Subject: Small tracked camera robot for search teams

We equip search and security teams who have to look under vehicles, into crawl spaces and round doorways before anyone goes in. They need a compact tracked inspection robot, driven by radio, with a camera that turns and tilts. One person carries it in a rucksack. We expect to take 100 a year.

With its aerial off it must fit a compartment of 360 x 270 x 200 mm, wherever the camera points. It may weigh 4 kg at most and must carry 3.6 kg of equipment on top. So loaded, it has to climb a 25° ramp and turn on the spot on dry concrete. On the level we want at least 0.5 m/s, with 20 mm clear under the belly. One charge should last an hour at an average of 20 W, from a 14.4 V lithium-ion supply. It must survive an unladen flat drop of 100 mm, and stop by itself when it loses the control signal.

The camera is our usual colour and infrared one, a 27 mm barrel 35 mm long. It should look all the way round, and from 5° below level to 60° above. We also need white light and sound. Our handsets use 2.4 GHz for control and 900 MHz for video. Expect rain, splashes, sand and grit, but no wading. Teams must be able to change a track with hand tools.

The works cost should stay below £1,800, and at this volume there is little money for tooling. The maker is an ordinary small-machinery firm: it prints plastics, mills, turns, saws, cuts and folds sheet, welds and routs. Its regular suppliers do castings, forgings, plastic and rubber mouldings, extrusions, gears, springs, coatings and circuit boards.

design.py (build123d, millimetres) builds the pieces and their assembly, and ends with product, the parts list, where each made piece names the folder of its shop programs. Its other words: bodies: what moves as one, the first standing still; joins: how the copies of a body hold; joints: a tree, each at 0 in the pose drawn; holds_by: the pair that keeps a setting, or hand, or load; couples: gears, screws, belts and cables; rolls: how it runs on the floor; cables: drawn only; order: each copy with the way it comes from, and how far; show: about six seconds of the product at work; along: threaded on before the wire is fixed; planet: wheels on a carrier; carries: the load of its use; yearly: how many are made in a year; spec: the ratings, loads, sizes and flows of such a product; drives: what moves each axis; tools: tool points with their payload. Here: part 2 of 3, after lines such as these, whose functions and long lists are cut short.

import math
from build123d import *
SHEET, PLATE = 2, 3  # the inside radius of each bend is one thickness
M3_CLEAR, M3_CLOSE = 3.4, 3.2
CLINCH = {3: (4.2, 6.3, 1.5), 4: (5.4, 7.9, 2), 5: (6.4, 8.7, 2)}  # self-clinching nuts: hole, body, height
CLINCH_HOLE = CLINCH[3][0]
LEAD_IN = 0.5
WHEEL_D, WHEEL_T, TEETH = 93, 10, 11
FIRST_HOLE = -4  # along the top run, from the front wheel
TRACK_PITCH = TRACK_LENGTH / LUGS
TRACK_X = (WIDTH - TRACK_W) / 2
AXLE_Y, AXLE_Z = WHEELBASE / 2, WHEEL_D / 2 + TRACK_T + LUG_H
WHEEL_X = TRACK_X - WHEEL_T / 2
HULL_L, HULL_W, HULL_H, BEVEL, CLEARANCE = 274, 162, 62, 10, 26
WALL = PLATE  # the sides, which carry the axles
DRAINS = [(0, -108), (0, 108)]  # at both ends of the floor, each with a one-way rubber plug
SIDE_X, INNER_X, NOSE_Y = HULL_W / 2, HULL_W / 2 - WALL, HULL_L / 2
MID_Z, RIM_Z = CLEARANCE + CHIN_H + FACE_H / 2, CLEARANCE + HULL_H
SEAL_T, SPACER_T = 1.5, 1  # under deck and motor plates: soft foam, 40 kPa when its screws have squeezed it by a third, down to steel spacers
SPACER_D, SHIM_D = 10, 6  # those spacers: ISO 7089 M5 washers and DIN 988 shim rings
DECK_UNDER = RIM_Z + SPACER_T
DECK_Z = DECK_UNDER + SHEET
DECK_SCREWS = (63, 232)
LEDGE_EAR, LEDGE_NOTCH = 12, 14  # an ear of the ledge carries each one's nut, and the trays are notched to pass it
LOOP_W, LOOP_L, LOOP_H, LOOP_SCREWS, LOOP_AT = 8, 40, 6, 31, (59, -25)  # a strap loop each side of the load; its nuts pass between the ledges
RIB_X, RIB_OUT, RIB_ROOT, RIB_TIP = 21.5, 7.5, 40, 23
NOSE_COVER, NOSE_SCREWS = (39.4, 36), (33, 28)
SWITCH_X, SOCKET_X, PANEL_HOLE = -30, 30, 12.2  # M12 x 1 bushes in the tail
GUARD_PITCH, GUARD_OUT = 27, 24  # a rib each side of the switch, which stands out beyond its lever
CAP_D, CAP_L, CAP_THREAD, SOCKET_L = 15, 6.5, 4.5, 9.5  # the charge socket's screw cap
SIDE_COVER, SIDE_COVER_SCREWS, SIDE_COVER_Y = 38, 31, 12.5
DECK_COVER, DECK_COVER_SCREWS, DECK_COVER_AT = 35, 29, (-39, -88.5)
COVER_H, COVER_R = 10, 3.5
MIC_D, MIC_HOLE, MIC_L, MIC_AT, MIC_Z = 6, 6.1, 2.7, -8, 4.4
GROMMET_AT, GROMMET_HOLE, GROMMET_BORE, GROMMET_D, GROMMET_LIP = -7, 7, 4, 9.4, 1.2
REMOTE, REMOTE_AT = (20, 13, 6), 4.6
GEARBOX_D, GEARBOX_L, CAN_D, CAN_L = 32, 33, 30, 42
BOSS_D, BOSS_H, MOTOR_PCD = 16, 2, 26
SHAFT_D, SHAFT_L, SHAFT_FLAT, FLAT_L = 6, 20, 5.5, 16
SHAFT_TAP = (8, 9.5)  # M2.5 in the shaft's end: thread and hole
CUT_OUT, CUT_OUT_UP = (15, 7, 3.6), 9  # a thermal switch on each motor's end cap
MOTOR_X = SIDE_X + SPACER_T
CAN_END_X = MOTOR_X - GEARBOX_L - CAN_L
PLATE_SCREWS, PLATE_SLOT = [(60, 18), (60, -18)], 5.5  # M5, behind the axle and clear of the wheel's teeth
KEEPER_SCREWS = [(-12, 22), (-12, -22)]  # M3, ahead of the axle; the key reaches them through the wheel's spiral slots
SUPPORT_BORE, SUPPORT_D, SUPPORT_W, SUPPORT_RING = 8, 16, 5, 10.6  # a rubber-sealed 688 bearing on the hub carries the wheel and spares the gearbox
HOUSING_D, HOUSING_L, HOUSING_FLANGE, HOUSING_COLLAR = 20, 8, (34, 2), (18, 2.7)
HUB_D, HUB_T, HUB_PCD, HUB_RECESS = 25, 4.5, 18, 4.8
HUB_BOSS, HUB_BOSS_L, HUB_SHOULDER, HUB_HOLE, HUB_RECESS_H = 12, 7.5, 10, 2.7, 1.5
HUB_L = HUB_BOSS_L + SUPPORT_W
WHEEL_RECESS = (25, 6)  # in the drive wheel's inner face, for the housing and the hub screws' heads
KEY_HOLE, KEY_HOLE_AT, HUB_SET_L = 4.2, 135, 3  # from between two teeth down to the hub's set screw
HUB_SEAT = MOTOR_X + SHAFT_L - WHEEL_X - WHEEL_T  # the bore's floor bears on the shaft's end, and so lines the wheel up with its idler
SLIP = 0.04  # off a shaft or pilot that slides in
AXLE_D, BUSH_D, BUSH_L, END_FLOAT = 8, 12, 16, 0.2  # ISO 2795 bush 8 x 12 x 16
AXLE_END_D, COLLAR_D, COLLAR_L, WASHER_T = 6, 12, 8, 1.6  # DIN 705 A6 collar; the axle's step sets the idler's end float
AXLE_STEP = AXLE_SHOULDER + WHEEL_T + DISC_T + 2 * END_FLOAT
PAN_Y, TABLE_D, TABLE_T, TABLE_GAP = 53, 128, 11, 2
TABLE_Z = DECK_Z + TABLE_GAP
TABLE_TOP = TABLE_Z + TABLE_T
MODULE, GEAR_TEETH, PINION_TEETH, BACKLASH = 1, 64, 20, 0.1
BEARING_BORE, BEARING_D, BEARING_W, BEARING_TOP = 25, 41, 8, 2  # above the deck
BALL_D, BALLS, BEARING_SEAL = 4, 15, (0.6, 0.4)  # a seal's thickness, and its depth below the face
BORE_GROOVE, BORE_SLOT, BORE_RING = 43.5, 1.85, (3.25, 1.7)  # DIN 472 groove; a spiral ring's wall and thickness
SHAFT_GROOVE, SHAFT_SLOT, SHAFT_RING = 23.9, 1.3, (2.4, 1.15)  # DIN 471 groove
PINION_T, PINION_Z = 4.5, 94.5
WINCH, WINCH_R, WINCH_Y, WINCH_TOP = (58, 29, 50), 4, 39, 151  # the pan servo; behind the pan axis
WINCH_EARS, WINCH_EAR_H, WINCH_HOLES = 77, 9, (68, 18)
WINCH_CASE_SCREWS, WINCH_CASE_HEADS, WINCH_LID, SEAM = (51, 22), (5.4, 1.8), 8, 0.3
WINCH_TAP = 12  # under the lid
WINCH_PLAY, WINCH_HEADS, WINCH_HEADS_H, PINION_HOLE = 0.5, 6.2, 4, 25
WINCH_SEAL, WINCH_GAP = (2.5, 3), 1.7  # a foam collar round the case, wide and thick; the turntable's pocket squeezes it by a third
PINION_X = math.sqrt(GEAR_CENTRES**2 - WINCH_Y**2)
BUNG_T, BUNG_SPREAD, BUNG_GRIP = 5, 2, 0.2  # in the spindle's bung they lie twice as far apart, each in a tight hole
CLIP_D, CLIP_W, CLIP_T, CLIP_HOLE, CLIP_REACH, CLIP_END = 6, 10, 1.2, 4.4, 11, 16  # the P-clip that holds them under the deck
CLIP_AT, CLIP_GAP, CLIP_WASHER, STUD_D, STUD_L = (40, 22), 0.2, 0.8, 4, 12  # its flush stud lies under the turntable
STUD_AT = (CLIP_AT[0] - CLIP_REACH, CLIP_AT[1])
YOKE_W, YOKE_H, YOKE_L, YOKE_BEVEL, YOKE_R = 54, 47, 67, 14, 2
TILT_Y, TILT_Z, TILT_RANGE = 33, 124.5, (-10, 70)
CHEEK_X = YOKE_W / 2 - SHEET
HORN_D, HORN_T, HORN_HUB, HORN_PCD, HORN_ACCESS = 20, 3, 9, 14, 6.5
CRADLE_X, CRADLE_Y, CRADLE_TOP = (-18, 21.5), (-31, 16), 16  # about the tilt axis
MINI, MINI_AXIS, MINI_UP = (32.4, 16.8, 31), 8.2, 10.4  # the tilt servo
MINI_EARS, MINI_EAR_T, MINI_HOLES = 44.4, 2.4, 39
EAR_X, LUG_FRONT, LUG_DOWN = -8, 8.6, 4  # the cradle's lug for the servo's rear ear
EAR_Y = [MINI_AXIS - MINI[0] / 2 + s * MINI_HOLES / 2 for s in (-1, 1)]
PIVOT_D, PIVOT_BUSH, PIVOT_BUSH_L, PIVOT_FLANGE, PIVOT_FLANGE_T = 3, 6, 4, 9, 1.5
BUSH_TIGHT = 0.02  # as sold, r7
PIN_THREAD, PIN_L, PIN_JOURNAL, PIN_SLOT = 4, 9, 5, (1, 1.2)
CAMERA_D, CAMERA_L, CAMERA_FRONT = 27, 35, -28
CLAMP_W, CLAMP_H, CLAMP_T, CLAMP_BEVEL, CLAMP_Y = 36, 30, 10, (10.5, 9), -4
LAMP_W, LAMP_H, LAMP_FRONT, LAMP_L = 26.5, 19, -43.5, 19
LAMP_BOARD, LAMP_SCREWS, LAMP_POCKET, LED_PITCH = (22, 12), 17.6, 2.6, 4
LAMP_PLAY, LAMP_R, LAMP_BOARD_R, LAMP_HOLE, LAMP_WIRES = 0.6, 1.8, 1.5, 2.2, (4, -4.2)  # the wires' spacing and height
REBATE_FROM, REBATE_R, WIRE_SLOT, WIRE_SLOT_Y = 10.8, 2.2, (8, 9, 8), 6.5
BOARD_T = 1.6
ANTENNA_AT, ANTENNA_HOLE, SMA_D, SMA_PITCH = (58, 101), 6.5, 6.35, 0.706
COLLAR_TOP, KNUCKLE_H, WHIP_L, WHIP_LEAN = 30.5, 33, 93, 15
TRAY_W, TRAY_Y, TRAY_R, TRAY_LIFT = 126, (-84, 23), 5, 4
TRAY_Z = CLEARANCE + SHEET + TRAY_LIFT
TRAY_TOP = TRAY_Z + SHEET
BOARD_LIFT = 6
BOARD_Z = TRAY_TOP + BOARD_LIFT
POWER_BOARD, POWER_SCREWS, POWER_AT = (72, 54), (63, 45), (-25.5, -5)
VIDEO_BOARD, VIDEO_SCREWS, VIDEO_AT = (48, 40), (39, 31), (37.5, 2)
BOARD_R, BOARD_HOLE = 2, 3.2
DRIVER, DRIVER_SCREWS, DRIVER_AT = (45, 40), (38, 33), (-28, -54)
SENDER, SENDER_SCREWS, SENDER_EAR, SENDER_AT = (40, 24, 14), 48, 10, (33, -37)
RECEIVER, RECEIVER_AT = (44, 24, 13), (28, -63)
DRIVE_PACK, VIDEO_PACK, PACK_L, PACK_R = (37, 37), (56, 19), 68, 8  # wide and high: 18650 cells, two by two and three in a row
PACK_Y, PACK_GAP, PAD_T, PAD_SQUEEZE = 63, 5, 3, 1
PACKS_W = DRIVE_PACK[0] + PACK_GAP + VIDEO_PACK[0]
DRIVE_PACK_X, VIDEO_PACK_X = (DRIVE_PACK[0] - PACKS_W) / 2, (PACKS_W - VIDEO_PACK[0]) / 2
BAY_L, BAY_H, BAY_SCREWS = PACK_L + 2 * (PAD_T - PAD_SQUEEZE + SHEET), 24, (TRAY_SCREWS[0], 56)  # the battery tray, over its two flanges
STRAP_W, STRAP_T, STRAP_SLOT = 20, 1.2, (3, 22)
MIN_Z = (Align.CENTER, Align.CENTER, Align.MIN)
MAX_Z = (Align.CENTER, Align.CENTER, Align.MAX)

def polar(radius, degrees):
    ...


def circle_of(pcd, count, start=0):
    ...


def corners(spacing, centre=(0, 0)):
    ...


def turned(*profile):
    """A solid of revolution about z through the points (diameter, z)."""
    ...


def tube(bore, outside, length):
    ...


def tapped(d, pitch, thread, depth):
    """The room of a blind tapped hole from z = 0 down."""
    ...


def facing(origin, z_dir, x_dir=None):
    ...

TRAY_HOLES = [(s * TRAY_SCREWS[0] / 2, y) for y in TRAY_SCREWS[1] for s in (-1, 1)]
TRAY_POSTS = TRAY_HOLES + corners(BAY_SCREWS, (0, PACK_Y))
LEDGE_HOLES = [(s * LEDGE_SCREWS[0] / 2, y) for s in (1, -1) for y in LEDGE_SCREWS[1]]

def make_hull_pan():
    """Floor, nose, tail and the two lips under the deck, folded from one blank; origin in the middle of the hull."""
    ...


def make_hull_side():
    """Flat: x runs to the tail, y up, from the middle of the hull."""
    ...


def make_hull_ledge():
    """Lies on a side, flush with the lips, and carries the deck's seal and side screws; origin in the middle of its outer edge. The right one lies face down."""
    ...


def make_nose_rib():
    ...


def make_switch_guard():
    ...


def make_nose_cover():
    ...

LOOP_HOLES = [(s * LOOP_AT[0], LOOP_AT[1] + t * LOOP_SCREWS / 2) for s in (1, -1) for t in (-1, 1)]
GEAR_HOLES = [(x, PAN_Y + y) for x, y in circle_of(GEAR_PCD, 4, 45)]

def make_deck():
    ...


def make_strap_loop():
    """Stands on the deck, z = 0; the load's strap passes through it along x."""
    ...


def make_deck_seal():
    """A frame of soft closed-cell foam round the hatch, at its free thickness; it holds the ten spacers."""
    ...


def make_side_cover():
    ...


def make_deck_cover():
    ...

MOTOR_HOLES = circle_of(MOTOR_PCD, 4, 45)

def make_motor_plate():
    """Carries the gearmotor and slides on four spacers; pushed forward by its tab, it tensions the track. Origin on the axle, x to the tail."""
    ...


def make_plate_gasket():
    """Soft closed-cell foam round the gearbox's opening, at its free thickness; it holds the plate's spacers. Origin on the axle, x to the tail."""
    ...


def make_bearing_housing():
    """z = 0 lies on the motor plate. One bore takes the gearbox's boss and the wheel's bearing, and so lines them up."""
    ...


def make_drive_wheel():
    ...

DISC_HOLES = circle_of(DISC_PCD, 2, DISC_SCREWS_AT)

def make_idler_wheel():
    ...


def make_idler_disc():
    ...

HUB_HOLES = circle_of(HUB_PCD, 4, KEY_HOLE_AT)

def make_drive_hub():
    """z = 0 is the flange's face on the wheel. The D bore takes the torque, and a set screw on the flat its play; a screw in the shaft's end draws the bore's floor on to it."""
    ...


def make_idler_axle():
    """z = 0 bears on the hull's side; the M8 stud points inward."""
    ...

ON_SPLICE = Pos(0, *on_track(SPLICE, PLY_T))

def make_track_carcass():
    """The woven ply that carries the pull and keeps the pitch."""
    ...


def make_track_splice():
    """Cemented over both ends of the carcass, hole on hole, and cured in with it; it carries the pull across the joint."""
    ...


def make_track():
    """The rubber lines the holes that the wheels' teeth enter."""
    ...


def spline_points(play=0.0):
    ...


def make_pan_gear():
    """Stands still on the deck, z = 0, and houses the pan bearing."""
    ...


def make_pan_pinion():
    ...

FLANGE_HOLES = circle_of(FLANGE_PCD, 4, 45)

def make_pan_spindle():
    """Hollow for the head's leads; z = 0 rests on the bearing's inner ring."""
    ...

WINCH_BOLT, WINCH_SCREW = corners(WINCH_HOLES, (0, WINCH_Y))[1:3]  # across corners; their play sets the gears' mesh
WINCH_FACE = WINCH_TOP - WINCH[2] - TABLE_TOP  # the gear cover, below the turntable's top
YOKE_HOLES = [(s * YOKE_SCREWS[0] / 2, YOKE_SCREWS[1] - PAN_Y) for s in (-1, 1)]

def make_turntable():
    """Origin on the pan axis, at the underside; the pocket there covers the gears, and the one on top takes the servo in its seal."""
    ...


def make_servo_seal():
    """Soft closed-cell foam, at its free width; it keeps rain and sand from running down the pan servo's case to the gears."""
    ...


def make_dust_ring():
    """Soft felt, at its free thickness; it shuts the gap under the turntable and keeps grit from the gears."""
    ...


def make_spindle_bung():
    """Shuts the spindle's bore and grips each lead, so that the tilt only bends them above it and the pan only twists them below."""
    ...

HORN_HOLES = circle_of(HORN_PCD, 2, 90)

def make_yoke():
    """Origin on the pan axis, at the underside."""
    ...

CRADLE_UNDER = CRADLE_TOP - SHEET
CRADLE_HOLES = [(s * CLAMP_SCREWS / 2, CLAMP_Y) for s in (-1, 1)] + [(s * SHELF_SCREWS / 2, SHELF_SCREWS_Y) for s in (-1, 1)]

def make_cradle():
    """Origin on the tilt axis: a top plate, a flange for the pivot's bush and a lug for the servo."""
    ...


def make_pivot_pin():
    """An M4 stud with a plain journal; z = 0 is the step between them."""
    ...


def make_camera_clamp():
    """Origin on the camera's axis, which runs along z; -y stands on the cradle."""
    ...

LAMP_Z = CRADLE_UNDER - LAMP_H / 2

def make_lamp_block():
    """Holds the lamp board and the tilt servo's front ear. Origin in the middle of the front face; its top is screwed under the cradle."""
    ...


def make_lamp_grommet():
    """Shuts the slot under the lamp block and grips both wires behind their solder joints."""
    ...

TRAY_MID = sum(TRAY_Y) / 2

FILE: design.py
BOARD_POSTS = corners(POWER_SCREWS, POWER_AT) + corners(VIDEO_SCREWS, VIDEO_AT) + corners(DRIVER_SCREWS, DRIVER_AT)
SENDER_HOLES = [(SENDER_AT[0] + s * SENDER_SCREWS / 2, SENDER_AT[1]) for s in (-1, 1)]
GAP_X = DRIVE_PACK_X + (DRIVE_PACK[0] + PACK_GAP) / 2
STRAP_SLOTS = [(GAP_X, PACK_GAP), *[(s * (PACKS_W + STRAP_SLOT[0]) / 2, STRAP_SLOT[0]) for s in (-1, 1)]]  # place and width


def make_tray():
    with BuildPart() as tray:
        with BuildSketch():
            with Locations((0, TRAY_MID)):
                RectangleRounded(TRAY_W, TRAY_Y[1] - TRAY_Y[0], TRAY_R)
            with Locations(*[(x, y) for x, y in LEDGE_HOLES if TRAY_Y[0] < y < TRAY_Y[1]]):
                Circle(LEDGE_NOTCH / 2, mode=Mode.SUBTRACT)
            with Locations(*TRAY_HOLES):
                Circle(M3_CLEAR / 2, mode=Mode.SUBTRACT)
            with Locations(*BOARD_POSTS, *SENDER_HOLES):
                Circle(CLINCH_HOLE / 2, mode=Mode.SUBTRACT)
        extrude(amount=SHEET)
    return tray.part


def bay_holes():
    with BuildSketch() as holes:
        for x, width in STRAP_SLOTS:
            with Locations((x, 0)):
                RectangleRounded(width, STRAP_SLOT[1], 0.5)
        with Locations(*corners(BAY_SCREWS)):
            Circle(M3_CLEAR / 2)
        with Locations(*[(x, y - PACK_Y) for x, y in LEDGE_HOLES if abs(y - PACK_Y) < BAY_L / 2]):
            Circle(LEDGE_NOTCH / 2)
    return holes.sketch


def make_battery_tray():
    """A channel whose padded flanges stop the packs fore and aft; origin in the middle of its underside."""
    with BuildPart() as tray:
        with BuildSketch(Plane.YZ):
            with Locations((0, BAY_H)):
                RectangleRounded(BAY_L, 2 * BAY_H, 2 * SHEET)
                RectangleRounded(BAY_L - 2 * SHEET, 2 * (BAY_H - SHEET), SHEET, mode=Mode.SUBTRACT)
            Rectangle(BAY_L, BAY_H, align=(Align.CENTER, Align.MIN), mode=Mode.INTERSECT)
        extrude(amount=TRAY_W / 2, both=True)
        fillet(tray.edges().filter_by(Axis.Y).group_by(Axis.Z)[-1], TRAY_R)
        extrude(bay_holes(), amount=SHEET, mode=Mode.SUBTRACT)
    return tray.part


def make_battery_pad():
    with BuildPart() as pad:
        with BuildSketch():
            RectangleRounded(PACKS_W, PACK_L, 3)
            with Locations((GAP_X, 0)):
                RectangleRounded(PACK_GAP, STRAP_SLOT[1], 0.5, mode=Mode.SUBTRACT)
        extrude(amount=PAD_T)
    return pad.part


def make_end_pad():
    """Between a flange and the cells' ends, at its free thickness; origin in the middle of its top edge."""
    with BuildPart() as pad:
        with BuildSketch():
            RectangleRounded(PACKS_W, BAY_H - SHEET - PAD_T, 3, align=(Align.CENTER, Align.MAX))
        extrude(amount=PAD_T)
    return pad.part


def bare_board(size, radius, holes, hole_d):
    with BuildPart() as board:
        with BuildSketch():
            RectangleRounded(*size, radius)
            with Locations(*holes):
                Circle(hole_d / 2, mode=Mode.SUBTRACT)
        extrude(amount=BOARD_T)
    return board.part


def make_power_board():
    return bare_board(POWER_BOARD, BOARD_R, corners(POWER_SCREWS), BOARD_HOLE)


def make_video_board():
    return bare_board(VIDEO_BOARD, BOARD_R, corners(VIDEO_SCREWS), BOARD_HOLE)


def make_lamp_board():
    return bare_board(LAMP_BOARD, LAMP_BOARD_R, [(s * LAMP_SCREWS / 2, 0) for s in (-1, 1)], LAMP_HOLE)


# ---------------------------------------------------------------- bought units


def make_gearmotor_case():
    end = CAN_END_X - MOTOR_X
    with BuildPart() as case:
        add(turned((SHAFT_D, BOSS_H), (BOSS_D, BOSS_H), (BOSS_D, 0), (GEARBOX_D, 0), (GEARBOX_D, -GEARBOX_L), (CAN_D, -GEARBOX_L), (CAN_D, end + 1), (CAN_D - 2, end),
                   (10, end), (10, end - 2.5), (0, end - 2.5), (0, -8), (SHAFT_D, -8)))
        with Locations(*MOTOR_HOLES):
            Cylinder(1.5, 6, align=MAX_Z, mode=Mode.SUBTRACT)
        with Locations((0, 11, end), (0, -11, end)):
            Box(2.8, 0.5, 3.5, align=MAX_Z)  # terminals
    return case.part


def make_gearmotor_shaft():
    with BuildPart() as shaft:
        add(turned((0, -7.9), (SHAFT_D - SLIP, -7.9), (SHAFT_D - SLIP, SHAFT_L - LEAD_IN), (SHAFT_D - 1, SHAFT_L), (0, SHAFT_L)))
        with Locations((SHAFT_FLAT, 0, SHAFT_L)):
            Box(SHAFT_D, SHAFT_D, FLAT_L, align=MAX_Z, mode=Mode.SUBTRACT)
        with Locations((0, 0, SHAFT_L)):
            add(tapped(2.5, 0.45, *SHAFT_TAP), mode=Mode.SUBTRACT)
    return shaft.part


def make_thermal_cut_out():
    with BuildPart() as cut_out:
        with BuildSketch():
            RectangleRounded(*CUT_OUT[:2], 1)
        extrude(amount=CUT_OUT[2])
    return cut_out.part


WINCH_LID_Z = WINCH_TOP - TABLE_TOP - WINCH_LID
WINCH_LEAD = (WINCH[0] / 2 + 3, 1, WINCH_TOP - TABLE_TOP - 5)


def make_pan_servo_case():
    """As it stands, output down; z = 0 is the underside of the rubber-mounted ears."""
    top = WINCH_TOP - TABLE_TOP
    with BuildPart() as case:
        with BuildSketch(Plane.XY.offset(WINCH_FACE)):
            RectangleRounded(*WINCH[:2], WINCH_R)
        extrude(amount=WINCH[2])
        fillet(case.edges().group_by(Axis.Z)[-1], 1.5)
        with BuildSketch():
            RectangleRounded(WINCH_EARS, WINCH[1] - 2, 3)
        extrude(amount=WINCH_EAR_H)
        with BuildSketch(Plane.XY.offset(2)):  # the waist between the rubber's lips
            Rectangle(WINCH_EARS, WINCH[1])
            RectangleRounded(WINCH_EARS - 2, WINCH[1] - 3.5, 3, mode=Mode.SUBTRACT)
            Rectangle(WINCH[0], WINCH[1], mode=Mode.SUBTRACT)
        extrude(amount=WINCH_EAR_H - 4, mode=Mode.SUBTRACT)
        with Locations(*corners(WINCH_HOLES)):
            Hole(M3_CLOSE / 2)
        with Locations(*corners((WINCH_EARS, WINCH_HOLES[1]))):  # the ears' open slots
            with Locations((0, 0, 2)):
                Box(6, 2.4, WINCH_EAR_H - 4, align=MIN_Z, mode=Mode.SUBTRACT)
        with BuildSketch(Plane.XY.offset(WINCH_LID_Z)):  # the lid's seam
            Rectangle(WINCH_EARS, WINCH_EARS)
            RectangleRounded(WINCH[0] - 2 * SEAM, WINCH[1] - 2 * SEAM, WINCH_R - SEAM, mode=Mode.SUBTRACT)
        extrude(amount=SEAM, mode=Mode.SUBTRACT)
        with Locations(*[(x, y, top) for x, y in corners(WINCH_CASE_SCREWS)]):
            CounterBoreHole(1, WINCH_CASE_HEADS[0] / 2, WINCH_CASE_HEADS[1], depth=WINCH_LID + WINCH_TAP)
        with Locations(Vector(WINCH_LEAD) - Vector(2.5, 0, 0)):
            Box(5, 6, 3.5)  # the lead's sleeve
        with Locations((PINION_X, 0, WINCH_FACE)):
            Cylinder(7.5, 1.5, align=MAX_Z)
            Cylinder(4, 8, mode=Mode.SUBTRACT)
    return case.part


def servo_output(length, journal):
    """z = 0 is the shoulder under the spline."""
    with BuildPart() as output:
        with BuildSketch():
            Polygon(*spline_points(-SLIP), align=None)
        extrude(amount=length)
        Cylinder(4 - SLIP / 2, journal, align=MAX_Z)
        with Locations((0, 0, length)):
            Cylinder(1.5, 6.5, align=MAX_Z, mode=Mode.SUBTRACT)  # M3
    return output.part


def make_pan_servo_output():
    return servo_output(PINION_T - 0.5, 5.9)


MINI_SHOULDER = MINI_UP + 1.6
HORN_H = EAR_X + CHEEK_X - MINI_SHOULDER


def make_tilt_servo_case():
    """z = 0 is the ears' underside, z the output's axis; the long end lies at -x."""
    middle = MINI_AXIS - MINI[0] / 2
    with BuildPart() as case:
        with BuildSketch(Plane.XY.offset(MINI_UP)):
            with Locations((middle, 0)):
                RectangleRounded(*MINI[:2], 1.5)
        extrude(amount=-MINI[2])
        with BuildSketch():
            with Locations((middle, 0)):
                RectangleRounded(MINI_EARS, MINI[1], 1.5)
            with Locations(*[(y, 0) for y in EAR_Y]):
                Circle(1.4, mode=Mode.SUBTRACT)
        extrude(amount=MINI_EAR_T)
        with Locations((0, 0, MINI_UP)):
            Cylinder(5.2, 1.2, align=MIN_Z)
            Cylinder(4, 8, mode=Mode.SUBTRACT)
    return case.part


def make_tilt_servo_output():
    return servo_output(HORN_H - 1.6, 5.5)


def make_tilt_servo_horn():
    with BuildPart() as horn:
        add(turned((3.2, 0), (HORN_HUB, 0), (HORN_HUB, HORN_H - HORN_T), (HORN_D, HORN_H - HORN_T), (HORN_D, HORN_H), (3.2, HORN_H)))
        with BuildSketch():
            Polygon(*spline_points(), align=None)
        extrude(amount=HORN_H - 1.5, mode=Mode.SUBTRACT)
        with Locations(*HORN_HOLES):
            Hole(1.5)  # M3
    return horn.part


BALL_PCD = (BEARING_BORE + BEARING_D) / 2


def bearing_ring(bore, outside):
    with BuildPart() as ring:
        with BuildSketch(Plane.XZ) as section:
            with Locations(((bore + outside) / 4, BEARING_W / 2)):
                Rectangle((outside - bore) / 2, BEARING_W)
            chamfer(section.vertices(), 0.3)
            with Locations((BALL_PCD / 2, BEARING_W / 2)):
                Circle(0.52 * BALL_D, mode=Mode.SUBTRACT)
        revolve(axis=Axis.Z)
    return ring.part


def make_pan_bearing_outer_ring():
    return bearing_ring(BALL_PCD + 0.6 * BALL_D, BEARING_D)


def make_pan_bearing_inner_ring():
    return bearing_ring(BEARING_BORE, BALL_PCD - 0.6 * BALL_D)


def make_pan_bearing_balls():
    with BuildPart() as balls:
        with Locations((0, 0, 0.45 * BEARING_W)):
            add(tube(BALL_PCD - 1.4, BALL_PCD + 1.4, 3.2))  # the cage
        with Locations((0, 0, BEARING_W / 2)):
            with PolarLocations(BALL_PCD / 2, BALLS):
                Sphere(BALL_D / 2)
    return balls.part


def make_pan_bearing_seal():
    return tube(BALL_PCD - 0.6 * BALL_D + SLIP, BALL_PCD + 0.6 * BALL_D, BEARING_SEAL[0])


def spiral_ring(bore, wall, thickness):
    with BuildPart() as ring:  # two turns of flat wire, drawn as one open ring
        add(tube(bore, bore + 2 * wall, thickness))
        with Locations((bore / 2, 0, 0)):
            Box(4 * wall, 4, thickness, align=MIN_Z, mode=Mode.SUBTRACT)
    return ring.part


def make_bore_circlip():
    return spiral_ring(BORE_GROOVE - 2 * BORE_RING[0], *BORE_RING)


def make_spindle_circlip():
    return spiral_ring(SHAFT_GROOVE, *SHAFT_RING)


def make_idler_bush():
    return turned((AXLE_D, 0), (BUSH_D - 0.8, 0), (BUSH_D, 0.4), (BUSH_D, BUSH_L - 0.4), (BUSH_D - 0.8, BUSH_L), (AXLE_D, BUSH_L))


def make_pivot_bush():
    down, outside = PIVOT_FLANGE_T - PIVOT_BUSH_L, PIVOT_BUSH + BUSH_TIGHT
    return turned((PIVOT_D, down), (outside - 0.4, down), (outside, down + 0.2), (outside, 0), (PIVOT_FLANGE, 0), (PIVOT_FLANGE, PIVOT_FLANGE_T), (PIVOT_D, PIVOT_FLANGE_T))


def make_set_collar():
    with BuildPart() as collar:
        add(turned((AXLE_END_D, 0), (COLLAR_D - 1, 0), (COLLAR_D, 0.5), (COLLAR_D, COLLAR_L - 0.5), (COLLAR_D - 1, COLLAR_L), (AXLE_END_D, COLLAR_L)))
        with Locations(facing((0, 0, COLLAR_L / 2), (1, 0, 0))):
            Cylinder(2, COLLAR_D, align=MIN_Z, mode=Mode.SUBTRACT)  # M4
    return collar.part


def make_camera_body():
    """z = 0 is the rim of the hood, which looks along +z."""
    return turned((0, -CAMERA_L), (CAMERA_D - 2, -CAMERA_L), (CAMERA_D, 1 - CAMERA_L), (CAMERA_D, -0.8), (CAMERA_D - 1.6, 0), (22, 0), (22, -2), (19, -2), (14, -3.5), (14, -2.5),
                  (10, -2.5), (10, -5), (0, -5))


def make_camera_lens():
    with BuildPart() as lens:
        with BuildSketch(Plane.XZ):
            with BuildLine():
                Polyline((0, -2.2), (0, -5), (5, -5), (5, -3.2))
                TangentArc((0, -2.2), (5, -3.2), tangent=(1, 0))
            make_face()
        revolve(axis=Axis.Z)
    return lens.part


def make_microphone():
    return turned((0, -MIC_L), (MIC_D, -MIC_L), (MIC_D, 0), (MIC_D - 1.4, 0), (MIC_D - 1.4, -0.4), (0, -0.4))


def make_microphone_cloth():
    return turned((0, -0.4), (MIC_D - 1.4, -0.4), (MIC_D - 1.4, -0.1), (0, -0.1))


def hexagon(across, bore, height):
    with BuildPart() as nut:
        with BuildSketch():
            RegularPolygon(across / 2, 6, major_radius=False)
        extrude(amount=height)
        edge = 0.06 * across
        add(turned((bore, 0), (across, 0), (1.16 * across, edge), (1.16 * across, height - edge), (across, height), (bore, height)), mode=Mode.INTERSECT)
    return nut.part


def make_antenna_jack():
    """z = 0 bears under the deck."""
    with BuildPart() as jack:
        add(turned((0, -10), (3.6, -10), (3.6, -2), (SMA_D, -2), (SMA_D, 10), (4.6, 10), (4.6, 8), (0, 8)))
        with Locations((0, 0, -2)):
            add(hexagon(8, 3, 2))
    return jack.part


def make_antenna_nut():
    return hexagon(8, SMA_D, 1.8)


def make_antenna_plug():
    """The coupling nut, the stem and its collar; z = 0 is the deck's top."""
    return turned((SMA_D, 2.5), (9, 2.5), (9, 16.5), (5, 16.5), (5, 27), (6.8, 27), (6.8, 28), (5.8, 28.6), (5.8, COLLAR_TOP), (0, COLLAR_TOP), (0, 8), (SMA_D, 8))


def make_antenna_knuckle():
    """From its middle; the whip folds about the rivet, into the slot."""
    with BuildPart() as knuckle:
        Sphere(3)
        Cylinder(2.7, KNUCKLE_H - COLLAR_TOP, align=MAX_Z)
        split(bisect_by=Plane.XY.offset(COLLAR_TOP - KNUCKLE_H))
        Cylinder(1, 6.6, rotation=(90, 0, 0))
        with Locations((3, 0, 0)):
            Box(3, 1.6, 2, mode=Mode.SUBTRACT)
    return knuckle.part


def make_antenna_sleeve():
    return turned((5, 16.5), (9, 16.5), (8, 26), (7, 27), (5, 27))


def make_antenna_whip():
    """From the middle of the knuckle."""
    with BuildPart() as whip:
        add(turned((0, 1.5), (5.2, 1.5), (5.6, 5), (5, 10), (3.6, 13), (3.2, WHIP_L - 8), (4.8, WHIP_L - 8), (4.8, WHIP_L - 0.8), (3.4, WHIP_L), (0, WHIP_L)))
        Sphere(3, mode=Mode.SUBTRACT)
    return whip.part


SWITCH_CASE, SWITCH_BUSH, SWITCH_PIVOT, SWITCH_THROW, LEVER_L = (29, 19, 20), 11, 7, 13, 13
BLADE, BLADES = (0.8, 6.3, 8), (9.5, 10.5)  # for 6.3 push-on terminals


def make_switch_body():
    """z = 0 bears on the inside of the panel."""
    with BuildPart() as body:
        Box(*SWITCH_CASE, align=MAX_Z)
        add(turned((0, 0), (12, 0), (12, SWITCH_BUSH), (8, SWITCH_BUSH), (6, SWITCH_PIVOT), (6, 3.9), (0, 3.9)))
        with Locations(*[(x, y, -SWITCH_CASE[2]) for x, y in corners(BLADES)]):
            Box(*BLADE, align=MAX_Z)
    return body.part


def make_switch_lever():
    with BuildPart() as lever:
        Sphere(2.95)
        add(turned((0, 0), (3, 0), (5.6, LEVER_L - 2), (4, LEVER_L), (0, LEVER_L)))
    return lever.part


def make_panel_nut():
    return hexagon(14, 12, 2.5)


def make_charge_socket():
    """GX12 with four pins; z = 0 bears on the inside of the panel."""
    with BuildPart() as socket:
        add(turned((0, -6.5), (12, -6.5), (12, -2), (15, -2), (15, 0), (12, 0), (12, SOCKET_L), (9.6, SOCKET_L), (9.6, 2), (0, 2)))
        with Locations(*[(x, y, -10) for x, y in circle_of(5.4, 4, 45)]):
            Cylinder(0.5, 18, align=MIN_Z)
    return socket.part


def make_charge_cap():
    return turned((12, 0), (CAP_D, 0), (CAP_D, CAP_L - 0.5), (CAP_D - 1, CAP_L), (0, CAP_L), (0, CAP_THREAD), (12, CAP_THREAD))


def make_motor_driver():
    with BuildPart() as driver:
        add(bare_board(DRIVER, 1, corners(DRIVER_SCREWS), BOARD_HOLE))
        with Locations((0, 0, BOARD_T)):
            Box(40, 18, 3, align=MIN_Z)  # heat sink
            with GridLocations(4.8, 0, 9, 1):
                Box(1.4, 18, 12, align=MIN_Z)
            with Locations((0, -15.5)):
                Box(30, 8, 10, align=MIN_Z)  # screw terminals for the motors
            with Locations((-8, 15.5), (8, 15.5)):
                Box(12, 8, 10, align=MIN_Z)  # for the supply, and for the signals
    return driver.part


def make_transmitter():
    with BuildPart() as sender:
        with BuildSketch():
            RectangleRounded(SENDER_SCREWS + 8, SENDER_EAR, 2)
            with GridLocations(SENDER_SCREWS, 0, 2, 1):
                Circle(M3_CLEAR / 2, mode=Mode.SUBTRACT)
        extrude(amount=2)
        Box(*SENDER, align=MIN_Z)
        with Locations((-6, 0, SENDER[2])):
            with GridLocations(4, 0, 7, 1):
                Box(2, SENDER[1], 3, align=MAX_Z, mode=Mode.SUBTRACT)  # cooling ribs
        with Locations((14, -6, SENDER[2])):
            Cylinder(SMA_D / 2, 6, align=MIN_Z)
        with Locations((14, 6, SENDER[2])):
            Box(6, 10, 4, align=MIN_Z)  # socket
    return sender.part


def make_receiver():
    with BuildPart() as receiver:
        with BuildSketch():
            RectangleRounded(*RECEIVER[:2], 2)
        extrude(amount=RECEIVER[2])
        with Locations((0, 6, RECEIVER[2])):
            with GridLocations(5, 0, 8, 1):
                Box(3, 8, 2, align=MAX_Z, mode=Mode.SUBTRACT)  # keyed sockets
    return receiver.part


def make_remote_receiver():
    with BuildPart() as remote:
        with BuildSketch():
            RectangleRounded(*REMOTE[:2], 1.5)
        extrude(amount=REMOTE[2])
    return remote.part


def wall_grommet(wall):
    """z = 0 is the sheet's outer face."""
    low = -wall - GROMMET_LIP
    return turned((GROMMET_BORE, low), (GROMMET_D, low), (GROMMET_D, -wall), (GROMMET_HOLE, -wall), (GROMMET_HOLE, 0), (GROMMET_D, 0), (GROMMET_D, GROMMET_LIP), (GROMMET_BORE, GROMMET_LIP))


def make_side_grommet():
    return wall_grommet(WALL)


def make_deck_grommet():
    return wall_grommet(SHEET)


def make_drain_plug():
    with BuildPart() as drain:
        add(wall_grommet(SHEET))
        Cylinder(GROMMET_BORE / 2, GROMMET_LIP / 2, align=MIN_Z)  # the membrane; its slit is drawn shut
    return drain.part


def make_lead_clip():
    """The leads run along y; z = 0 lies on the deck."""
    loop, bend = (CLIP_D + CLIP_T) / 2, 1 + CLIP_T / 2  # to the middle of the band
    axis, leg = loop + CLIP_T / 2, 1.5 * CLIP_T + CLIP_GAP
    fall = math.degrees(math.asin((axis - leg - bend) / (loop + bend)))
    heel = polar(loop + bend, fall)[0]
    with BuildPart() as clip:
        with BuildLine(Plane.XZ) as band_line:
            Line((CLIP_END, CLIP_T / 2), (0, CLIP_T / 2))
            CenterArc((0, axis), loop, -90, -270 - fall)
            CenterArc((heel, leg + bend), bend, 180 - fall, 90 + fall)
            Line((heel, leg), (CLIP_END, leg))
        with BuildSketch(Plane(origin=(CLIP_END, 0, CLIP_T / 2), x_dir=(0, 1, 0), z_dir=(-1, 0, 0))):
            Rectangle(CLIP_W, CLIP_T)
        sweep(path=band_line.line)
        with Locations((CLIP_REACH, 0)):
            Hole(CLIP_HOLE / 2)
        fillet(clip.edges().filter_by(Axis.Z).group_by(Axis.X)[-1], 0.4 * CLIP_W)
    return clip.part


def battery_pack(size):
    """18650 cells in a shrunk sleeve."""
    with BuildPart() as pack:
        with BuildSketch(Plane.XZ):
            RectangleRounded(*size, PACK_R, align=(Align.CENTER, Align.MIN))
        extrude(amount=PACK_L / 2, both=True)
    return pack.part


def make_drive_pack():
    return battery_pack(DRIVE_PACK)


def make_video_pack():
    return battery_pack(VIDEO_PACK)


def battery_strap(size):
    """Round one pack and through two slots of the battery tray; z = 0 is the tray's underside."""
    with BuildPart() as strap:
        with BuildSketch(Plane.XZ) as loop:
            Rectangle(size[0], SHEET + PAD_T + size[1], align=(Align.CENTER, Align.MIN))
            fillet(loop.vertices().group_by(Axis.Y)[-1], PACK_R)
            inside = loop.sketch_local
            offset(amount=STRAP_T)
            add(inside, mode=Mode.SUBTRACT)
        extrude(amount=STRAP_W / 2, both=True)
    return strap.part


def make_drive_pack_strap():
    return battery_strap(DRIVE_PACK)


def make_video_pack_strap():
    return battery_strap(VIDEO_PACK)


# ---------------------------------------------------------------- standard parts

PAN_HEADS = {2: (4, 1.6), 2.5: (5, 2.1), 3: (5.6, 2.4)}  # ISO 7045
BUTTON_HEADS = {2.5: (4.7, 1.4, 1.5), 3: (5.7, 1.65, 2), 5: (9.5, 2.75, 3)}  # ISO 7380, with the key


def pan_screw(d, length):
    head, high = PAN_HEADS[d]
    with BuildPart() as screw:
        with BuildSketch(Plane.XZ):
            with BuildLine():
                Polyline((0, high), (0, -length), (0.38 * d, -length), (d / 2, 0.12 * d - length), (d / 2, 0), (head / 2, 0), (head / 2, 0.45 * high))
                TangentArc((0, high), (head / 2, 0.45 * high), tangent=(1, 0))
            make_face()
        revolve(axis=Axis.Z)
        with Locations((0, 0, high)):
            with PolarLocations(0, 2, angular_range=180):
                Box(head / 2, d / 5, 0.55 * high, align=MAX_Z, mode=Mode.SUBTRACT)
    return screw.part


def button_screw(length, d=3):
    """ISO 7380."""
    head, high, key = BUTTON_HEADS[d]
    crown, rim = (0.42 * d, high), (head / 2, 0.15 * high)
    with BuildPart() as screw:
        with BuildSketch(Plane.XZ):
            with BuildLine():
                Polyline(crown, (0, high), (0, -length), (0.38 * d, -length), (d / 2, 0.12 * d - length), (d / 2, 0), (head / 2, 0), rim)
                RadiusArc(crown, rim, d)
            make_face()
        revolve(axis=Axis.Z)
        with BuildSketch(Plane.XY.offset(high)):
            RegularPolygon(key / 2, 6, major_radius=False)
        extrude(amount=-0.65 * high, mode=Mode.SUBTRACT)
    return screw.part


def make_pinion_screw():
    with BuildPart() as screw:
        add(turned((0, 0), (8, 0), (8, 0.8), (0, 0.8)))
        with Locations((0, 0, 0.8)):
            add(button_screw(6.8))
    return screw.part


def make_keeper_screw():
    """ISO 7380-2 M3 x 10; no loose washer can fall in front of the plate."""
    with BuildPart() as screw:
        add(button_screw(10))
        add(turned((0, 0), (6.9, 0), (6.9, 0.5), (0, 0.5)))
    return screw.part


def make_wheel_bearing_inner_ring():
    return tube(SUPPORT_BORE, SUPPORT_RING, SUPPORT_W)


def make_wheel_bearing_outer_ring():
    """With its balls and seals."""
    bore, edge = SUPPORT_RING + 0.2, SUPPORT_D - 0.6
    return turned((bore, 0), (edge, 0), (SUPPORT_D, 0.3), (SUPPORT_D, SUPPORT_W - 0.3), (edge, SUPPORT_W), (bore, SUPPORT_W))


def make_clip_stud():
    """Self-clinching; z = 0 is its flush head."""
    return turned((0, 0), (STUD_D, 0), (STUD_D, STUD_L - LEAD_IN), (STUD_D - 2 * LEAD_IN, STUD_L), (0, STUD_L))


def set_screw(d, length):
    """ISO 4026."""
    with BuildPart() as screw:
        add(turned((0, -length), (0.77 * d, -length), (d, 0.12 * d - length), (d, 0), (0, 0)))
        with BuildSketch():
            RegularPolygon(d / 4, 6, major_radius=False)
        extrude(amount=-1.5, mode=Mode.SUBTRACT)
    return screw.part


def lock_nut(d, across, body, high):
    """ISO 10511."""
    with BuildPart() as nut:
        add(hexagon(across, d, body))
        add(turned((d, body), (0.94 * across, body), (0.8 * across, high), (d, high)))
    return nut.part


def self_clinching_nut(d):
    hole, body, high = CLINCH[d]
    return turned((d, -0.9), (hole, -0.9), (hole, 0), (body, 0), (body, high), (d, high))


# ---------------------------------------------------------------- where things stand

SIDES = (1, -1)  # left, right
UP, DOWN, AHEAD, ASTERN = (0, 0, 1), (0, 0, -1), (0, -1, 0), (0, 1, 0)
FLIP = Rot(180, 0, 0)
WHEEL_TURN = {1: math.degrees(-FIRST_HOLE / (WHEEL_D / 2)), -1: math.degrees((FIRST_HOLE + TRACK_PITCH / 2) / (WHEEL_D / 2))}
MESH = math.degrees(math.atan2(WINCH_Y, PINION_X))
PINION_TURN = MESH + 180 + 180 / PINION_TEETH + MESH % (360 / GEAR_TEETH) * GEAR_TEETH / PINION_TEETH
CAMERA_Z = TILT_Z + CRADLE_TOP + CLAMP_H / 2
PACK_Z = TRAY_TOP + PAD_T
BUNG_Z = TABLE_TOP - BUNG_T


def outward(side, x, y, z=AXLE_Z):
    """z points out of the robot's side, x to the tail."""
    return facing((side * x, y, z), (side, 0, 0), ASTERN)


def on_wheel(side, y):
    return facing((side * WHEEL_X, y, AXLE_Z), (side, 0, 0), (0, side, 0)) * Rot(0, 0, WHEEL_TURN[side])


OPENINGS = [outward(s, SIDE_X, -AXLE_Y) for s in SIDES]
MOTORS = [outward(s, MOTOR_X, -AXLE_Y) for s in SIDES]
AXLES = [outward(s, SIDE_X, AXLE_Y) for s in SIDES]
DRIVES = [on_wheel(s, -AXLE_Y) for s in SIDES]
HUBS = [d * Pos(0, 0, WHEEL_T) * Rot(0, 0, KEY_HOLE_AT) for d in DRIVES]
HUB_SET_SCREWS = [h * facing((SHAFT_FLAT - SHAFT_D / 2 + HUB_SET_L, 0, -WHEEL_T / 2), (1, 0, 0)) for h in HUBS]
IDLERS = [on_wheel(s, AXLE_Y) for s in SIDES]
COVERS = [outward(s, SIDE_X, SIDE_COVER_Y) * Rot(0, 0, -90) for s in SIDES] + [Pos(*DECK_COVER_AT, DECK_Z)]
COVER_HOLES = [c * Pos(*p) for c, s in zip(COVERS, (SIDE_COVER_SCREWS, SIDE_COVER_SCREWS, DECK_COVER_SCREWS)) for p in corners((s, s))]

COVER_WALLS = [WALL] * 8 + [SHEET] * 4
TRACKS = [Pos(TRACK_X, 0, AXLE_Z), Pos(-TRACK_X, 0, AXLE_Z) * FLIP]
COLLARS = [a * Pos(0, 0, AXLE_STEP + WASHER_T) for a in AXLES]
NOSE = facing((0, -NOSE_Y, MID_Z), AHEAD, (1, 0, 0))
SWITCH = facing((SWITCH_X, NOSE_Y - SHEET, MID_Z), ASTERN, UP)
SOCKET = facing((SOCKET_X, NOSE_Y - SHEET, MID_Z), ASTERN, UP)
MIC = facing((DECK_COVER_AT[0] + MIC_AT, DECK_COVER_AT[1] - DECK_COVER / 2, DECK_Z + MIC_Z), AHEAD)
ANTENNA = Pos(*ANTENNA_AT, DECK_Z)
STUD = facing((*STUD_AT, DECK_UNDER), DOWN)
CLIP_LEGS = 2 * CLIP_T + CLIP_GAP
PAN = Pos(0, PAN_Y, 0)
BEARING = PAN * Pos(0, 0, DECK_Z + BEARING_TOP - BEARING_W)
PINION = PAN * Pos(PINION_X, WINCH_Y, PINION_Z + PINION_T) * Rot(0, 0, PINION_TURN) * FLIP
TILT = Pos(0, TILT_Y, TILT_Z)
TILT_SERVO = facing((EAR_X, TILT_Y, TILT_Z), (-1, 0, 0), ASTERN)
HORN = TILT_SERVO * Pos(0, 0, MINI_SHOULDER)
CLAMP = facing((0, TILT_Y + CLAMP_Y + CLAMP_T / 2, CAMERA_Z), AHEAD, (1, 0, 0))
CAMERA = facing((0, TILT_Y + CAMERA_FRONT, CAMERA_Z), AHEAD, (1, 0, 0))
LAMP = facing((0, TILT_Y + LAMP_FRONT + LAMP_POCKET, TILT_Z + LAMP_Z), AHEAD, (1, 0, 0))
PIN_X = CHEEK_X - CLINCH[PIN_THREAD][2]  # the horn places the cradle sideways; the bush floats on the pin

if __name__ == "__main__":
    hull_side, nose_rib, side_cover, motor_plate = make_hull_side(), make_nose_rib(), make_side_cover(), make_motor_plate()
    ledge, guard, end_pad, cut_out, bearing_seal = make_hull_ledge(), make_switch_guard(), make_end_pad(), make_thermal_cut_out(), make_pan_bearing_seal()
    carcass, splice, track = make_track_carcass(), make_track_splice(), make_track()
    drive_wheel, drive_hub, idler_wheel, idler_disc, idler_axle = make_drive_wheel(), make_drive_hub(), make_idler_wheel(), make_idler_disc(), make_idler_axle()
    motor_case, motor_shaft, idler_bush, set_collar = make_gearmotor_case(), make_gearmotor_shaft(), make_idler_bush(), make_set_collar()
    remote, side_grommet, drain_plug, end_screw, panel_nut = make_remote_receiver(), make_side_grommet(), make_drain_plug(), button_screw(8, 2.5), make_panel_nut()
    clinch_nut, plate_nut, plate_screw = self_clinching_nut(3), self_clinching_nut(5), button_screw(12, 5)
    gasket, keeper_screw, shim = make_plate_gasket(), make_keeper_screw(), tube(3.06, SHIM_D, SPACER_T)
    housing, inner_ring, outer_ring = make_bearing_housing(), make_wheel_bearing_inner_ring(), make_wheel_bearing_outer_ring()
    pan_3x6, pan_3x16, pan_2x6, lid_screw = pan_screw(3, 6), pan_screw(3, 16), pan_screw(2, 6), pan_screw(2, 16)
    button = {length: button_screw(length) for length in (5, 6, 8, 10, 12, 14, 20, 25)}
    grub_3, grub_4, hub_grub = set_screw(3, 4), set_screw(4, 4), set_screw(3, HUB_SET_L)
    nut_3, nut_4, nut_8 = hexagon(5.5, 3, 2.4), lock_nut(4, 7, 3.2, 5), lock_nut(8, 13, 6.8, 9.2)
    washer_4, washer_5, washer_6, washer_8 = tube(4.3, 9, CLIP_WASHER), tube(5.3, SPACER_D, SPACER_T), tube(6.4, 12, WASHER_T), tube(8.4, 16, WASHER_T)
    tray_post, board_post, strap_loop = tube(3, CLINCH_HOLE, SHEET + TRAY_LIFT), tube(3, CLINCH_HOLE, SHEET + BOARD_LIFT), make_strap_loop()
    assembly = Compound(children=[
        Pos(0, 0, MID_Z) * make_hull_pan(),  # Hull pan-1
        *[facing((x, 0, MID_Z), (1, 0, 0), ASTERN) * hull_side for x in (INNER_X, -SIDE_X)],  # Hull side
        *[facing((s * RIB_X + PLATE / 2, -NOSE_Y, MID_Z), (-1, 0, 0), AHEAD) * nose_rib for s in SIDES],  # Nose rib
        *[facing((SWITCH_X + (s * GUARD_PITCH - PLATE) / 2, NOSE_Y, MID_Z), (1, 0, 0), ASTERN) * guard for s in SIDES],  # Switch guard
        *[facing((s * SIDE_X, 0, RIM_Z - (1 + s) * SHEET / 2), (0, 0, s), (s, 0, 0)) * ledge for s in SIDES],  # Hull ledge
        *[Pos(*p, RIM_Z - SHEET) * FLIP * clinch_nut for p in corners(DECK_SCREWS)],  # Clinch nut
        *[NOSE * Pos(*p, -SHEET) * FLIP * clinch_nut for p in corners(NOSE_SCREWS)],  # Clinch nut
        *[h * Pos(0, 0, -t) * FLIP * clinch_nut for h, t in zip(COVER_HOLES, COVER_WALLS)],  # Clinch nut
        *[Pos(*p, TRAY_Z) * FLIP * clinch_nut for p in SENDER_HOLES],  # Clinch nut
        *[o * Pos(*p, -WALL) * FLIP * clinch_nut for o in OPENINGS for p in KEEPER_SCREWS],  # Clinch nut
        *[Pos(*p, RIM_Z - SHEET) * FLIP * clinch_nut for p in LEDGE_HOLES],  # Clinch nut
        *[Pos(*p, DECK_UNDER) * FLIP * clinch_nut for p in LOOP_HOLES],  # Clinch nut
        *[Pos(*p, CLEARANCE) * tray_post for p in TRAY_POSTS],  # Tray standoff
        *[Pos(*p, CLEARANCE) * FLIP * drain_plug for p in DRAINS],  # Drain plug
        NOSE * make_nose_cover(),  # Nose cover-1
        *[NOSE * Pos(*p, SHEET) * pan_3x6 for p in corners(NOSE_SCREWS)],  # Nose screw
        Pos(0, 0, RIM_Z) * make_deck_seal(),  # Deck seal-1
        *[Pos(*p, RIM_Z) * washer_5 for p in corners(DECK_SCREWS)],  # Deck spacer
        *[Pos(*p, RIM_Z) * shim for p in LEDGE_HOLES],  # Deck shim
        Pos(0, 0, DECK_UNDER) * make_deck(),  # Deck-1
        *[Pos(*p, DECK_Z) * button[8] for p in corners(DECK_SCREWS) + LEDGE_HOLES],  # Deck screw
        *[Pos(s * LOOP_AT[0], LOOP_AT[1], DECK_Z) * strap_loop for s in SIDES],  # Strap loop
        *[Pos(*p, DECK_Z + LOOP_H) * button[10] for p in LOOP_HOLES],  # Loop screw
        STUD * Pos(0, 0, -SHEET) * make_clip_stud(),  # Clip stud-1
        facing((*CLIP_AT, DECK_UNDER), DOWN, (-1, 0, 0)) * make_lead_clip(),  # Lead clip-1
        STUD * Pos(0, 0, CLIP_LEGS) * washer_4,  # Clip washer-1
        STUD * Pos(0, 0, CLIP_LEGS + CLIP_WASHER) * nut_4,  # Clip nut-1
        *[c * side_cover for c in COVERS[:2]],  # Side cover
        COVERS[2] * make_deck_cover(),  # Deck cover-1
        *[h * Pos(0, 0, COVER_H) * pan_3x16 for h in COVER_HOLES[:8]],  # Side cover screw
        *[h * Pos(0, 0, COVER_H) * button[14] for h in COVER_HOLES[8:]],  # Deck cover screw
        *[c * Pos(0, REMOTE_AT, 0) * remote for c in COVERS],  # Remote receiver
        *[c * Pos(0, GROMMET_AT, 0) * side_grommet for c in COVERS[:2]],  # Side grommet
        COVERS[2] * Pos(0, GROMMET_AT, 0) * make_deck_grommet(),  # Deck grommet-1
        MIC * make_microphone(),  # Microphone-1
        MIC * make_microphone_cloth(),  # Microphone cloth-1
        *[m * motor_plate for m in MOTORS],  # Motor plate
        *[o * gasket for o in OPENINGS],  # Plate gasket
        *[o * Pos(*p) * washer_5 for o in OPENINGS for p in PLATE_SCREWS],  # Plate spacer
        *[o * Pos(*p) * shim for o in OPENINGS for p in KEEPER_SCREWS],  # Plate shim
        *[o * Pos(*p, -WALL) * FLIP * plate_nut for o in OPENINGS for p in PLATE_SCREWS],  # Plate nut
        *[m * Pos(*p, PLATE) * washer_5 for m in MOTORS for p in PLATE_SCREWS],  # Plate washer
        *[m * Pos(*p, PLATE + 1) * plate_screw for m in MOTORS for p in PLATE_SCREWS],  # Plate screw
        *[m * Pos(*p, PLATE) * keeper_screw for m in MOTORS for p in KEEPER_SCREWS],  # Keeper screw
        *[m * Rot(0, 0, 90) * motor_case for m in MOTORS],  # Gearmotor case
        *[h * Pos(0, 0, HUB_SEAT - SHAFT_L) * motor_shaft for h in HUBS],  # Gearmotor shaft
        *[outward(-s, -CAN_END_X, -AXLE_Y, AXLE_Z + CUT_OUT_UP) * cut_out for s in SIDES],  # Thermal cut-out
        *[m * Pos(0, 0, PLATE) * housing for m in MOTORS],  # Bearing housing
        *[m * Pos(*p, PLATE + HOUSING_FLANGE[1]) * button[10] for m in MOTORS for p in MOTOR_HOLES],  # Motor screw
        *[d * drive_wheel for d in DRIVES],  # Drive wheel
        *[h * drive_hub for h in HUBS],  # Drive hub
        *[h * Pos(*p, WHEEL_RECESS[1] - WHEEL_T) * FLIP * button[8] for h in HUBS for p in HUB_HOLES],  # Hub screw
        *[h * Pos(0, 0, HUB_T - HUB_RECESS_H) * end_screw for h in HUBS],  # Hub end screw
        *[place * hub_grub for place in HUB_SET_SCREWS],  # Hub set screw
        *[h * Pos(0, 0, -HUB_L) * inner_ring for h in HUBS],  # Wheel bearing inner ring
        *[h * Pos(0, 0, -HUB_L) * outer_ring for h in HUBS],  # Wheel bearing outer ring
        *[a * idler_axle for a in AXLES],  # Idler axle
        *[a * Pos(0, 0, -WALL) * FLIP * washer_8 for a in AXLES],  # Axle washer
        *[a * Pos(0, 0, -WALL - WASHER_T) * FLIP * nut_8 for a in AXLES],  # Axle nut
        *[i * idler_wheel for i in IDLERS],  # Idler wheel
        *[i * Pos(0, 0, WHEEL_T) * idler_disc for i in IDLERS],  # Idler disc
        *[i * Pos(0, 0, WHEEL_T - BUSH_L / 2) * idler_bush for i in IDLERS],  # Idler bush
        *[i * Pos(*p) * FLIP * button[20] for i in IDLERS for p in DISC_HOLES],  # Disc screw
        *[a * Pos(0, 0, AXLE_STEP) * washer_6 for a in AXLES],  # Thrust washer
        *[c * set_collar for c in COLLARS],  # Set collar
        *[c * facing(((AXLE_END_D - SLIP) / 2 + 4, 0, COLLAR_L / 2), (1, 0, 0)) * grub_4 for c in COLLARS],  # Collar set screw
        *[t * carcass for t in TRACKS],  # Track carcass
        *[t * ON_SPLICE * splice for t in TRACKS],  # Track splice
        *[t * track for t in TRACKS],  # Track
        Pos(0, 0, TRAY_Z) * make_tray(),  # Tray-1
        *[Pos(*p, TRAY_TOP) * pan_3x6 for p in TRAY_POSTS],  # Tray screw
        *[Pos(*p, TRAY_Z) * board_post for p in BOARD_POSTS],  # Board standoff
        *[Pos(*p, BOARD_Z + BOARD_T) * pan_3x6 for p in BOARD_POSTS],  # Board screw
        *[Pos(*p, TRAY_TOP + 2) * pan_3x6 for p in SENDER_HOLES],  # Board screw
        Pos(*POWER_AT, BOARD_Z) * make_power_board(),  # Power board-1
        Pos(*VIDEO_AT, BOARD_Z) * make_video_board(),  # Video board-1
        Pos(*DRIVER_AT, BOARD_Z) * make_motor_driver(),  # Motor driver-1
        Pos(*SENDER_AT, TRAY_TOP) * make_transmitter(),  # Video transmitter-1
        Pos(*RECEIVER_AT, TRAY_TOP) * make_receiver(),  # Receiver-1
        Pos(0, PACK_Y, TRAY_Z) * make_battery_tray(),  # Battery tray-1
        Pos(0, PACK_Y, TRAY_TOP) * make_battery_pad(),  # Battery pad-1
        *[facing((0, PACK_Y + s * (BAY_L / 2 - SHEET), TRAY_Z + BAY_H), (0, -s, 0), (s, 0, 0)) * end_pad for s in SIDES],  # End pad
        Pos(DRIVE_PACK_X, PACK_Y, PACK_Z) * make_drive_pack(),  # Drive pack-1
        Pos(VIDEO_PACK_X, PACK_Y, PACK_Z) * make_video_pack(),  # Video pack-1
        Pos(DRIVE_PACK_X, PACK_Y, TRAY_Z) * make_drive_pack_strap(),  # Drive pack strap-1
        Pos(VIDEO_PACK_X, PACK_Y, TRAY_Z) * make_video_pack_strap(),  # Video pack strap-1
        SWITCH * make_switch_body(),  # Switch body-1
        SWITCH * Pos(0, 0, SWITCH_PIVOT) * Rot(0, SWITCH_THROW, 0) * make_switch_lever(),  # Switch lever-1
        SOCKET * make_charge_socket(),  # Charge socket-1
        *[p * Pos(0, 0, SHEET) * panel_nut for p in (SWITCH, SOCKET)],  # Panel nut
        SOCKET * Pos(0, 0, SOCKET_L - CAP_THREAD) * make_charge_cap(),  # Charge cap-1
        ANTENNA * Pos(0, 0, -SHEET) * make_antenna_jack(),  # Antenna jack-1
        ANTENNA * make_antenna_nut(),  # Antenna nut-1
        ANTENNA * make_antenna_plug(),  # Antenna plug-1
        ANTENNA * make_antenna_sleeve(),  # Antenna sleeve-1
        ANTENNA * Pos(0, 0, KNUCKLE_H) * make_antenna_knuckle(),  # Antenna knuckle-1
        ANTENNA * Pos(0, 0, KNUCKLE_H) * Rot(0, WHIP_LEAN, 0) * make_antenna_whip(),  # Antenna whip-1
        PAN * Pos(0, 0, DECK_Z) * make_pan_gear(),  # Pan gear-1
        *[Pos(*p, DECK_UNDER) * FLIP * button[8] for p in GEAR_HOLES],  # Gear screw
        BEARING * make_pan_bearing_outer_ring(),  # Pan bearing outer ring-1
        BEARING * make_pan_bearing_inner_ring(),  # Pan bearing inner ring-1
        BEARING * make_pan_bearing_balls(),  # Pan bearing balls-1
        *[BEARING * Pos(0, 0, z) * bearing_seal for z in (BEARING_SEAL[1], BEARING_W - sum(BEARING_SEAL))],  # Pan bearing seal
        BEARING * FLIP * make_bore_circlip(),  # Bore circlip-1
        BEARING * FLIP * make_spindle_circlip(),  # Spindle circlip-1
        PAN * Pos(0, 0, TABLE_Z) * make_pan_spindle(),  # Pan spindle-1
        PAN * Pos(0, 0, TABLE_Z) * make_turntable(),  # Turntable-1
        PAN * Pos(0, 0, DECK_Z) * make_dust_ring(),  # Dust ring-1
        PAN * Pos(0, 0, BUNG_Z) * make_spindle_bung(),  # Spindle bung-1
        *[PAN * Pos(*p, TABLE_TOP) * button[10] for p in FLANGE_HOLES[:2]],  # Spindle screw
        PAN * Pos(0, WINCH_Y, TABLE_TOP) * make_pan_servo_case(),  # Pan servo case-1
        *[PAN * Pos(*p, WINCH_TOP - WINCH_CASE_HEADS[1]) * lid_screw for p in corners(WINCH_CASE_SCREWS, (0, WINCH_Y))],  # Lid screw
        PINION * make_pan_servo_output(),  # Pan servo output-1
        PAN * Pos(0, WINCH_Y, TABLE_TOP - WINCH_SEAL[1]) * make_servo_seal(),  # Servo seal-1
        PAN * Pos(*WINCH_BOLT, TABLE_Z + WINCH_HEADS_H) * FLIP * button[25],  # Pan servo screw-1
        PAN * Pos(*WINCH_BOLT, TABLE_TOP + WINCH_EAR_H) * nut_3,  # Pan servo nut-1
        PAN * Pos(*WINCH_SCREW, TABLE_TOP + WINCH_EAR_H) * pan_3x16,  # Pan servo rear screw-1
        PINION * make_pan_pinion(),  # Pan pinion-1
        PINION * Pos(0, 0, PINION_T) * make_pinion_screw(),  # Pinion screw-1
        PAN * Pos(0, 0, TABLE_TOP) * make_yoke(),  # Yoke-1
        *[PAN * Pos(*p, TABLE_TOP + SHEET) * button[12] for p in YOKE_HOLES + FLANGE_HOLES[2:]],  # Yoke screw
        facing((CHEEK_X, TILT_Y, TILT_Z), (-1, 0, 0)) * self_clinching_nut(PIN_THREAD),  # Cheek nut-1
        facing((PIN_X, TILT_Y, TILT_Z), (1, 0, 0)) * make_pivot_pin(),  # Pivot pin-1
        facing((YOKE_W / 2, TILT_Y, TILT_Z), (1, 0, 0)) * nut_4,  # Pivot nut-1
        TILT * make_cradle(),  # Cradle-1
        facing((CRADLE_X[1] - SHEET, TILT_Y, TILT_Z), (-1, 0, 0)) * make_pivot_bush(),  # Pivot bush-1
        TILT_SERVO * make_tilt_servo_case(),  # Tilt servo case-1
        HORN * make_tilt_servo_output(),  # Tilt servo output-1
        HORN * make_tilt_servo_horn(),  # Tilt servo horn-1
        HORN * Pos(0, 0, HORN_H) * button[6],  # Horn centre screw-1
        *[HORN * Pos(*p, HORN_H + SHEET) * button[5] for p in HORN_HOLES],  # Horn screw
        TILT_SERVO * Pos(EAR_Y[0], 0, MINI_EAR_T) * pan_screw(2.5, 8),  # Front ear screw-1
        TILT_SERVO * Pos(EAR_Y[1], 0, MINI_EAR_T) * pan_screw(2, 5),  # Rear ear screw-1
        TILT * Pos(0, LAMP_FRONT, LAMP_Z) * make_lamp_block(),  # Lamp block-1
        TILT * Pos(0, LAMP_FRONT + WIRE_SLOT_Y, LAMP_Z - LAMP_H / 2) * make_lamp_grommet(),  # Lamp grommet-1
        LAMP * make_lamp_board(),  # Lamp board-1
        *[LAMP * Pos(s * LAMP_SCREWS / 2, 0, BOARD_T) * pan_2x6 for s in SIDES],  # Lamp screw
        *[TILT * Pos(*p, CRADLE_UNDER) * FLIP * button[6] for p in CRADLE_HOLES[:2]],  # Cradle screw
        *[TILT * Pos(*p, CRADLE_TOP) * button[6] for p in CRADLE_HOLES[2:]],  # Cradle screw
        CLAMP * make_camera_clamp(),  # Camera clamp-1
        facing((-CAMERA_D / 2 - 4, TILT_Y + CLAMP_Y, CAMERA_Z), (-1, 0, 0)) * grub_3,  # Camera set screw-1
        CAMERA * make_camera_body(),  # Camera body-1
        CAMERA * make_camera_lens(),  # Camera lens-1
    ])

# ---------------------------------------------------------------- the product

POWDER, BLACK, DARK, BRIGHT = "#34363a matt powder paint", "#26272a plastic", "blackened steel", "stainless steel"
ANODISED = "#2b2c2e anodised"
ALLOY, BAR = "aluminium 5052-H32", "aluminium 6061-T6"
GEARMOTOR = "planetary gear motor 32 mm, 18 V, 100:1, 156 rpm, 1 N m, 1.6 A, tapped D shaft in two ball bearings for 140 N at 10 mm"
PAN_SERVO = "sail winch servo 58 x 29 x 50, 3.5 turns, 5 V, 1.1 N m, 1.5 A"
TILT_SERVO_NAME = "mini servo 32 x 17 x 31 with metal gears, 5 V, 0.38 N m, 0.9 A"
PAN_BEARING = "four-point contact ball bearing 25 x 41 x 8, slim, sealed both sides, 2.9 kN"
CAMERA_NAME = "bullet camera 27 mm, colour and infrared, 12 V 1.2 W"
ANTENNA_NAME = "whip antenna 900 MHz with SMA plug and knuckle"
SWITCH_NAME = "locking toggle switch M12, short lever, on-off, DPST, 15 A 28 V DC"
MIC_NAME = "electret microphone 6 mm with leads and dust cloth, 3 V"


def thread(male, d, pitch, start, end):
    return {"male": male, "d": d, "pitch": pitch, "from": list(start), "to": list(end)}


def inner_m3(places, z0, z1):
    return [thread(False, 3, 0.5, (*p, z0), (*p, z1)) for p in places]
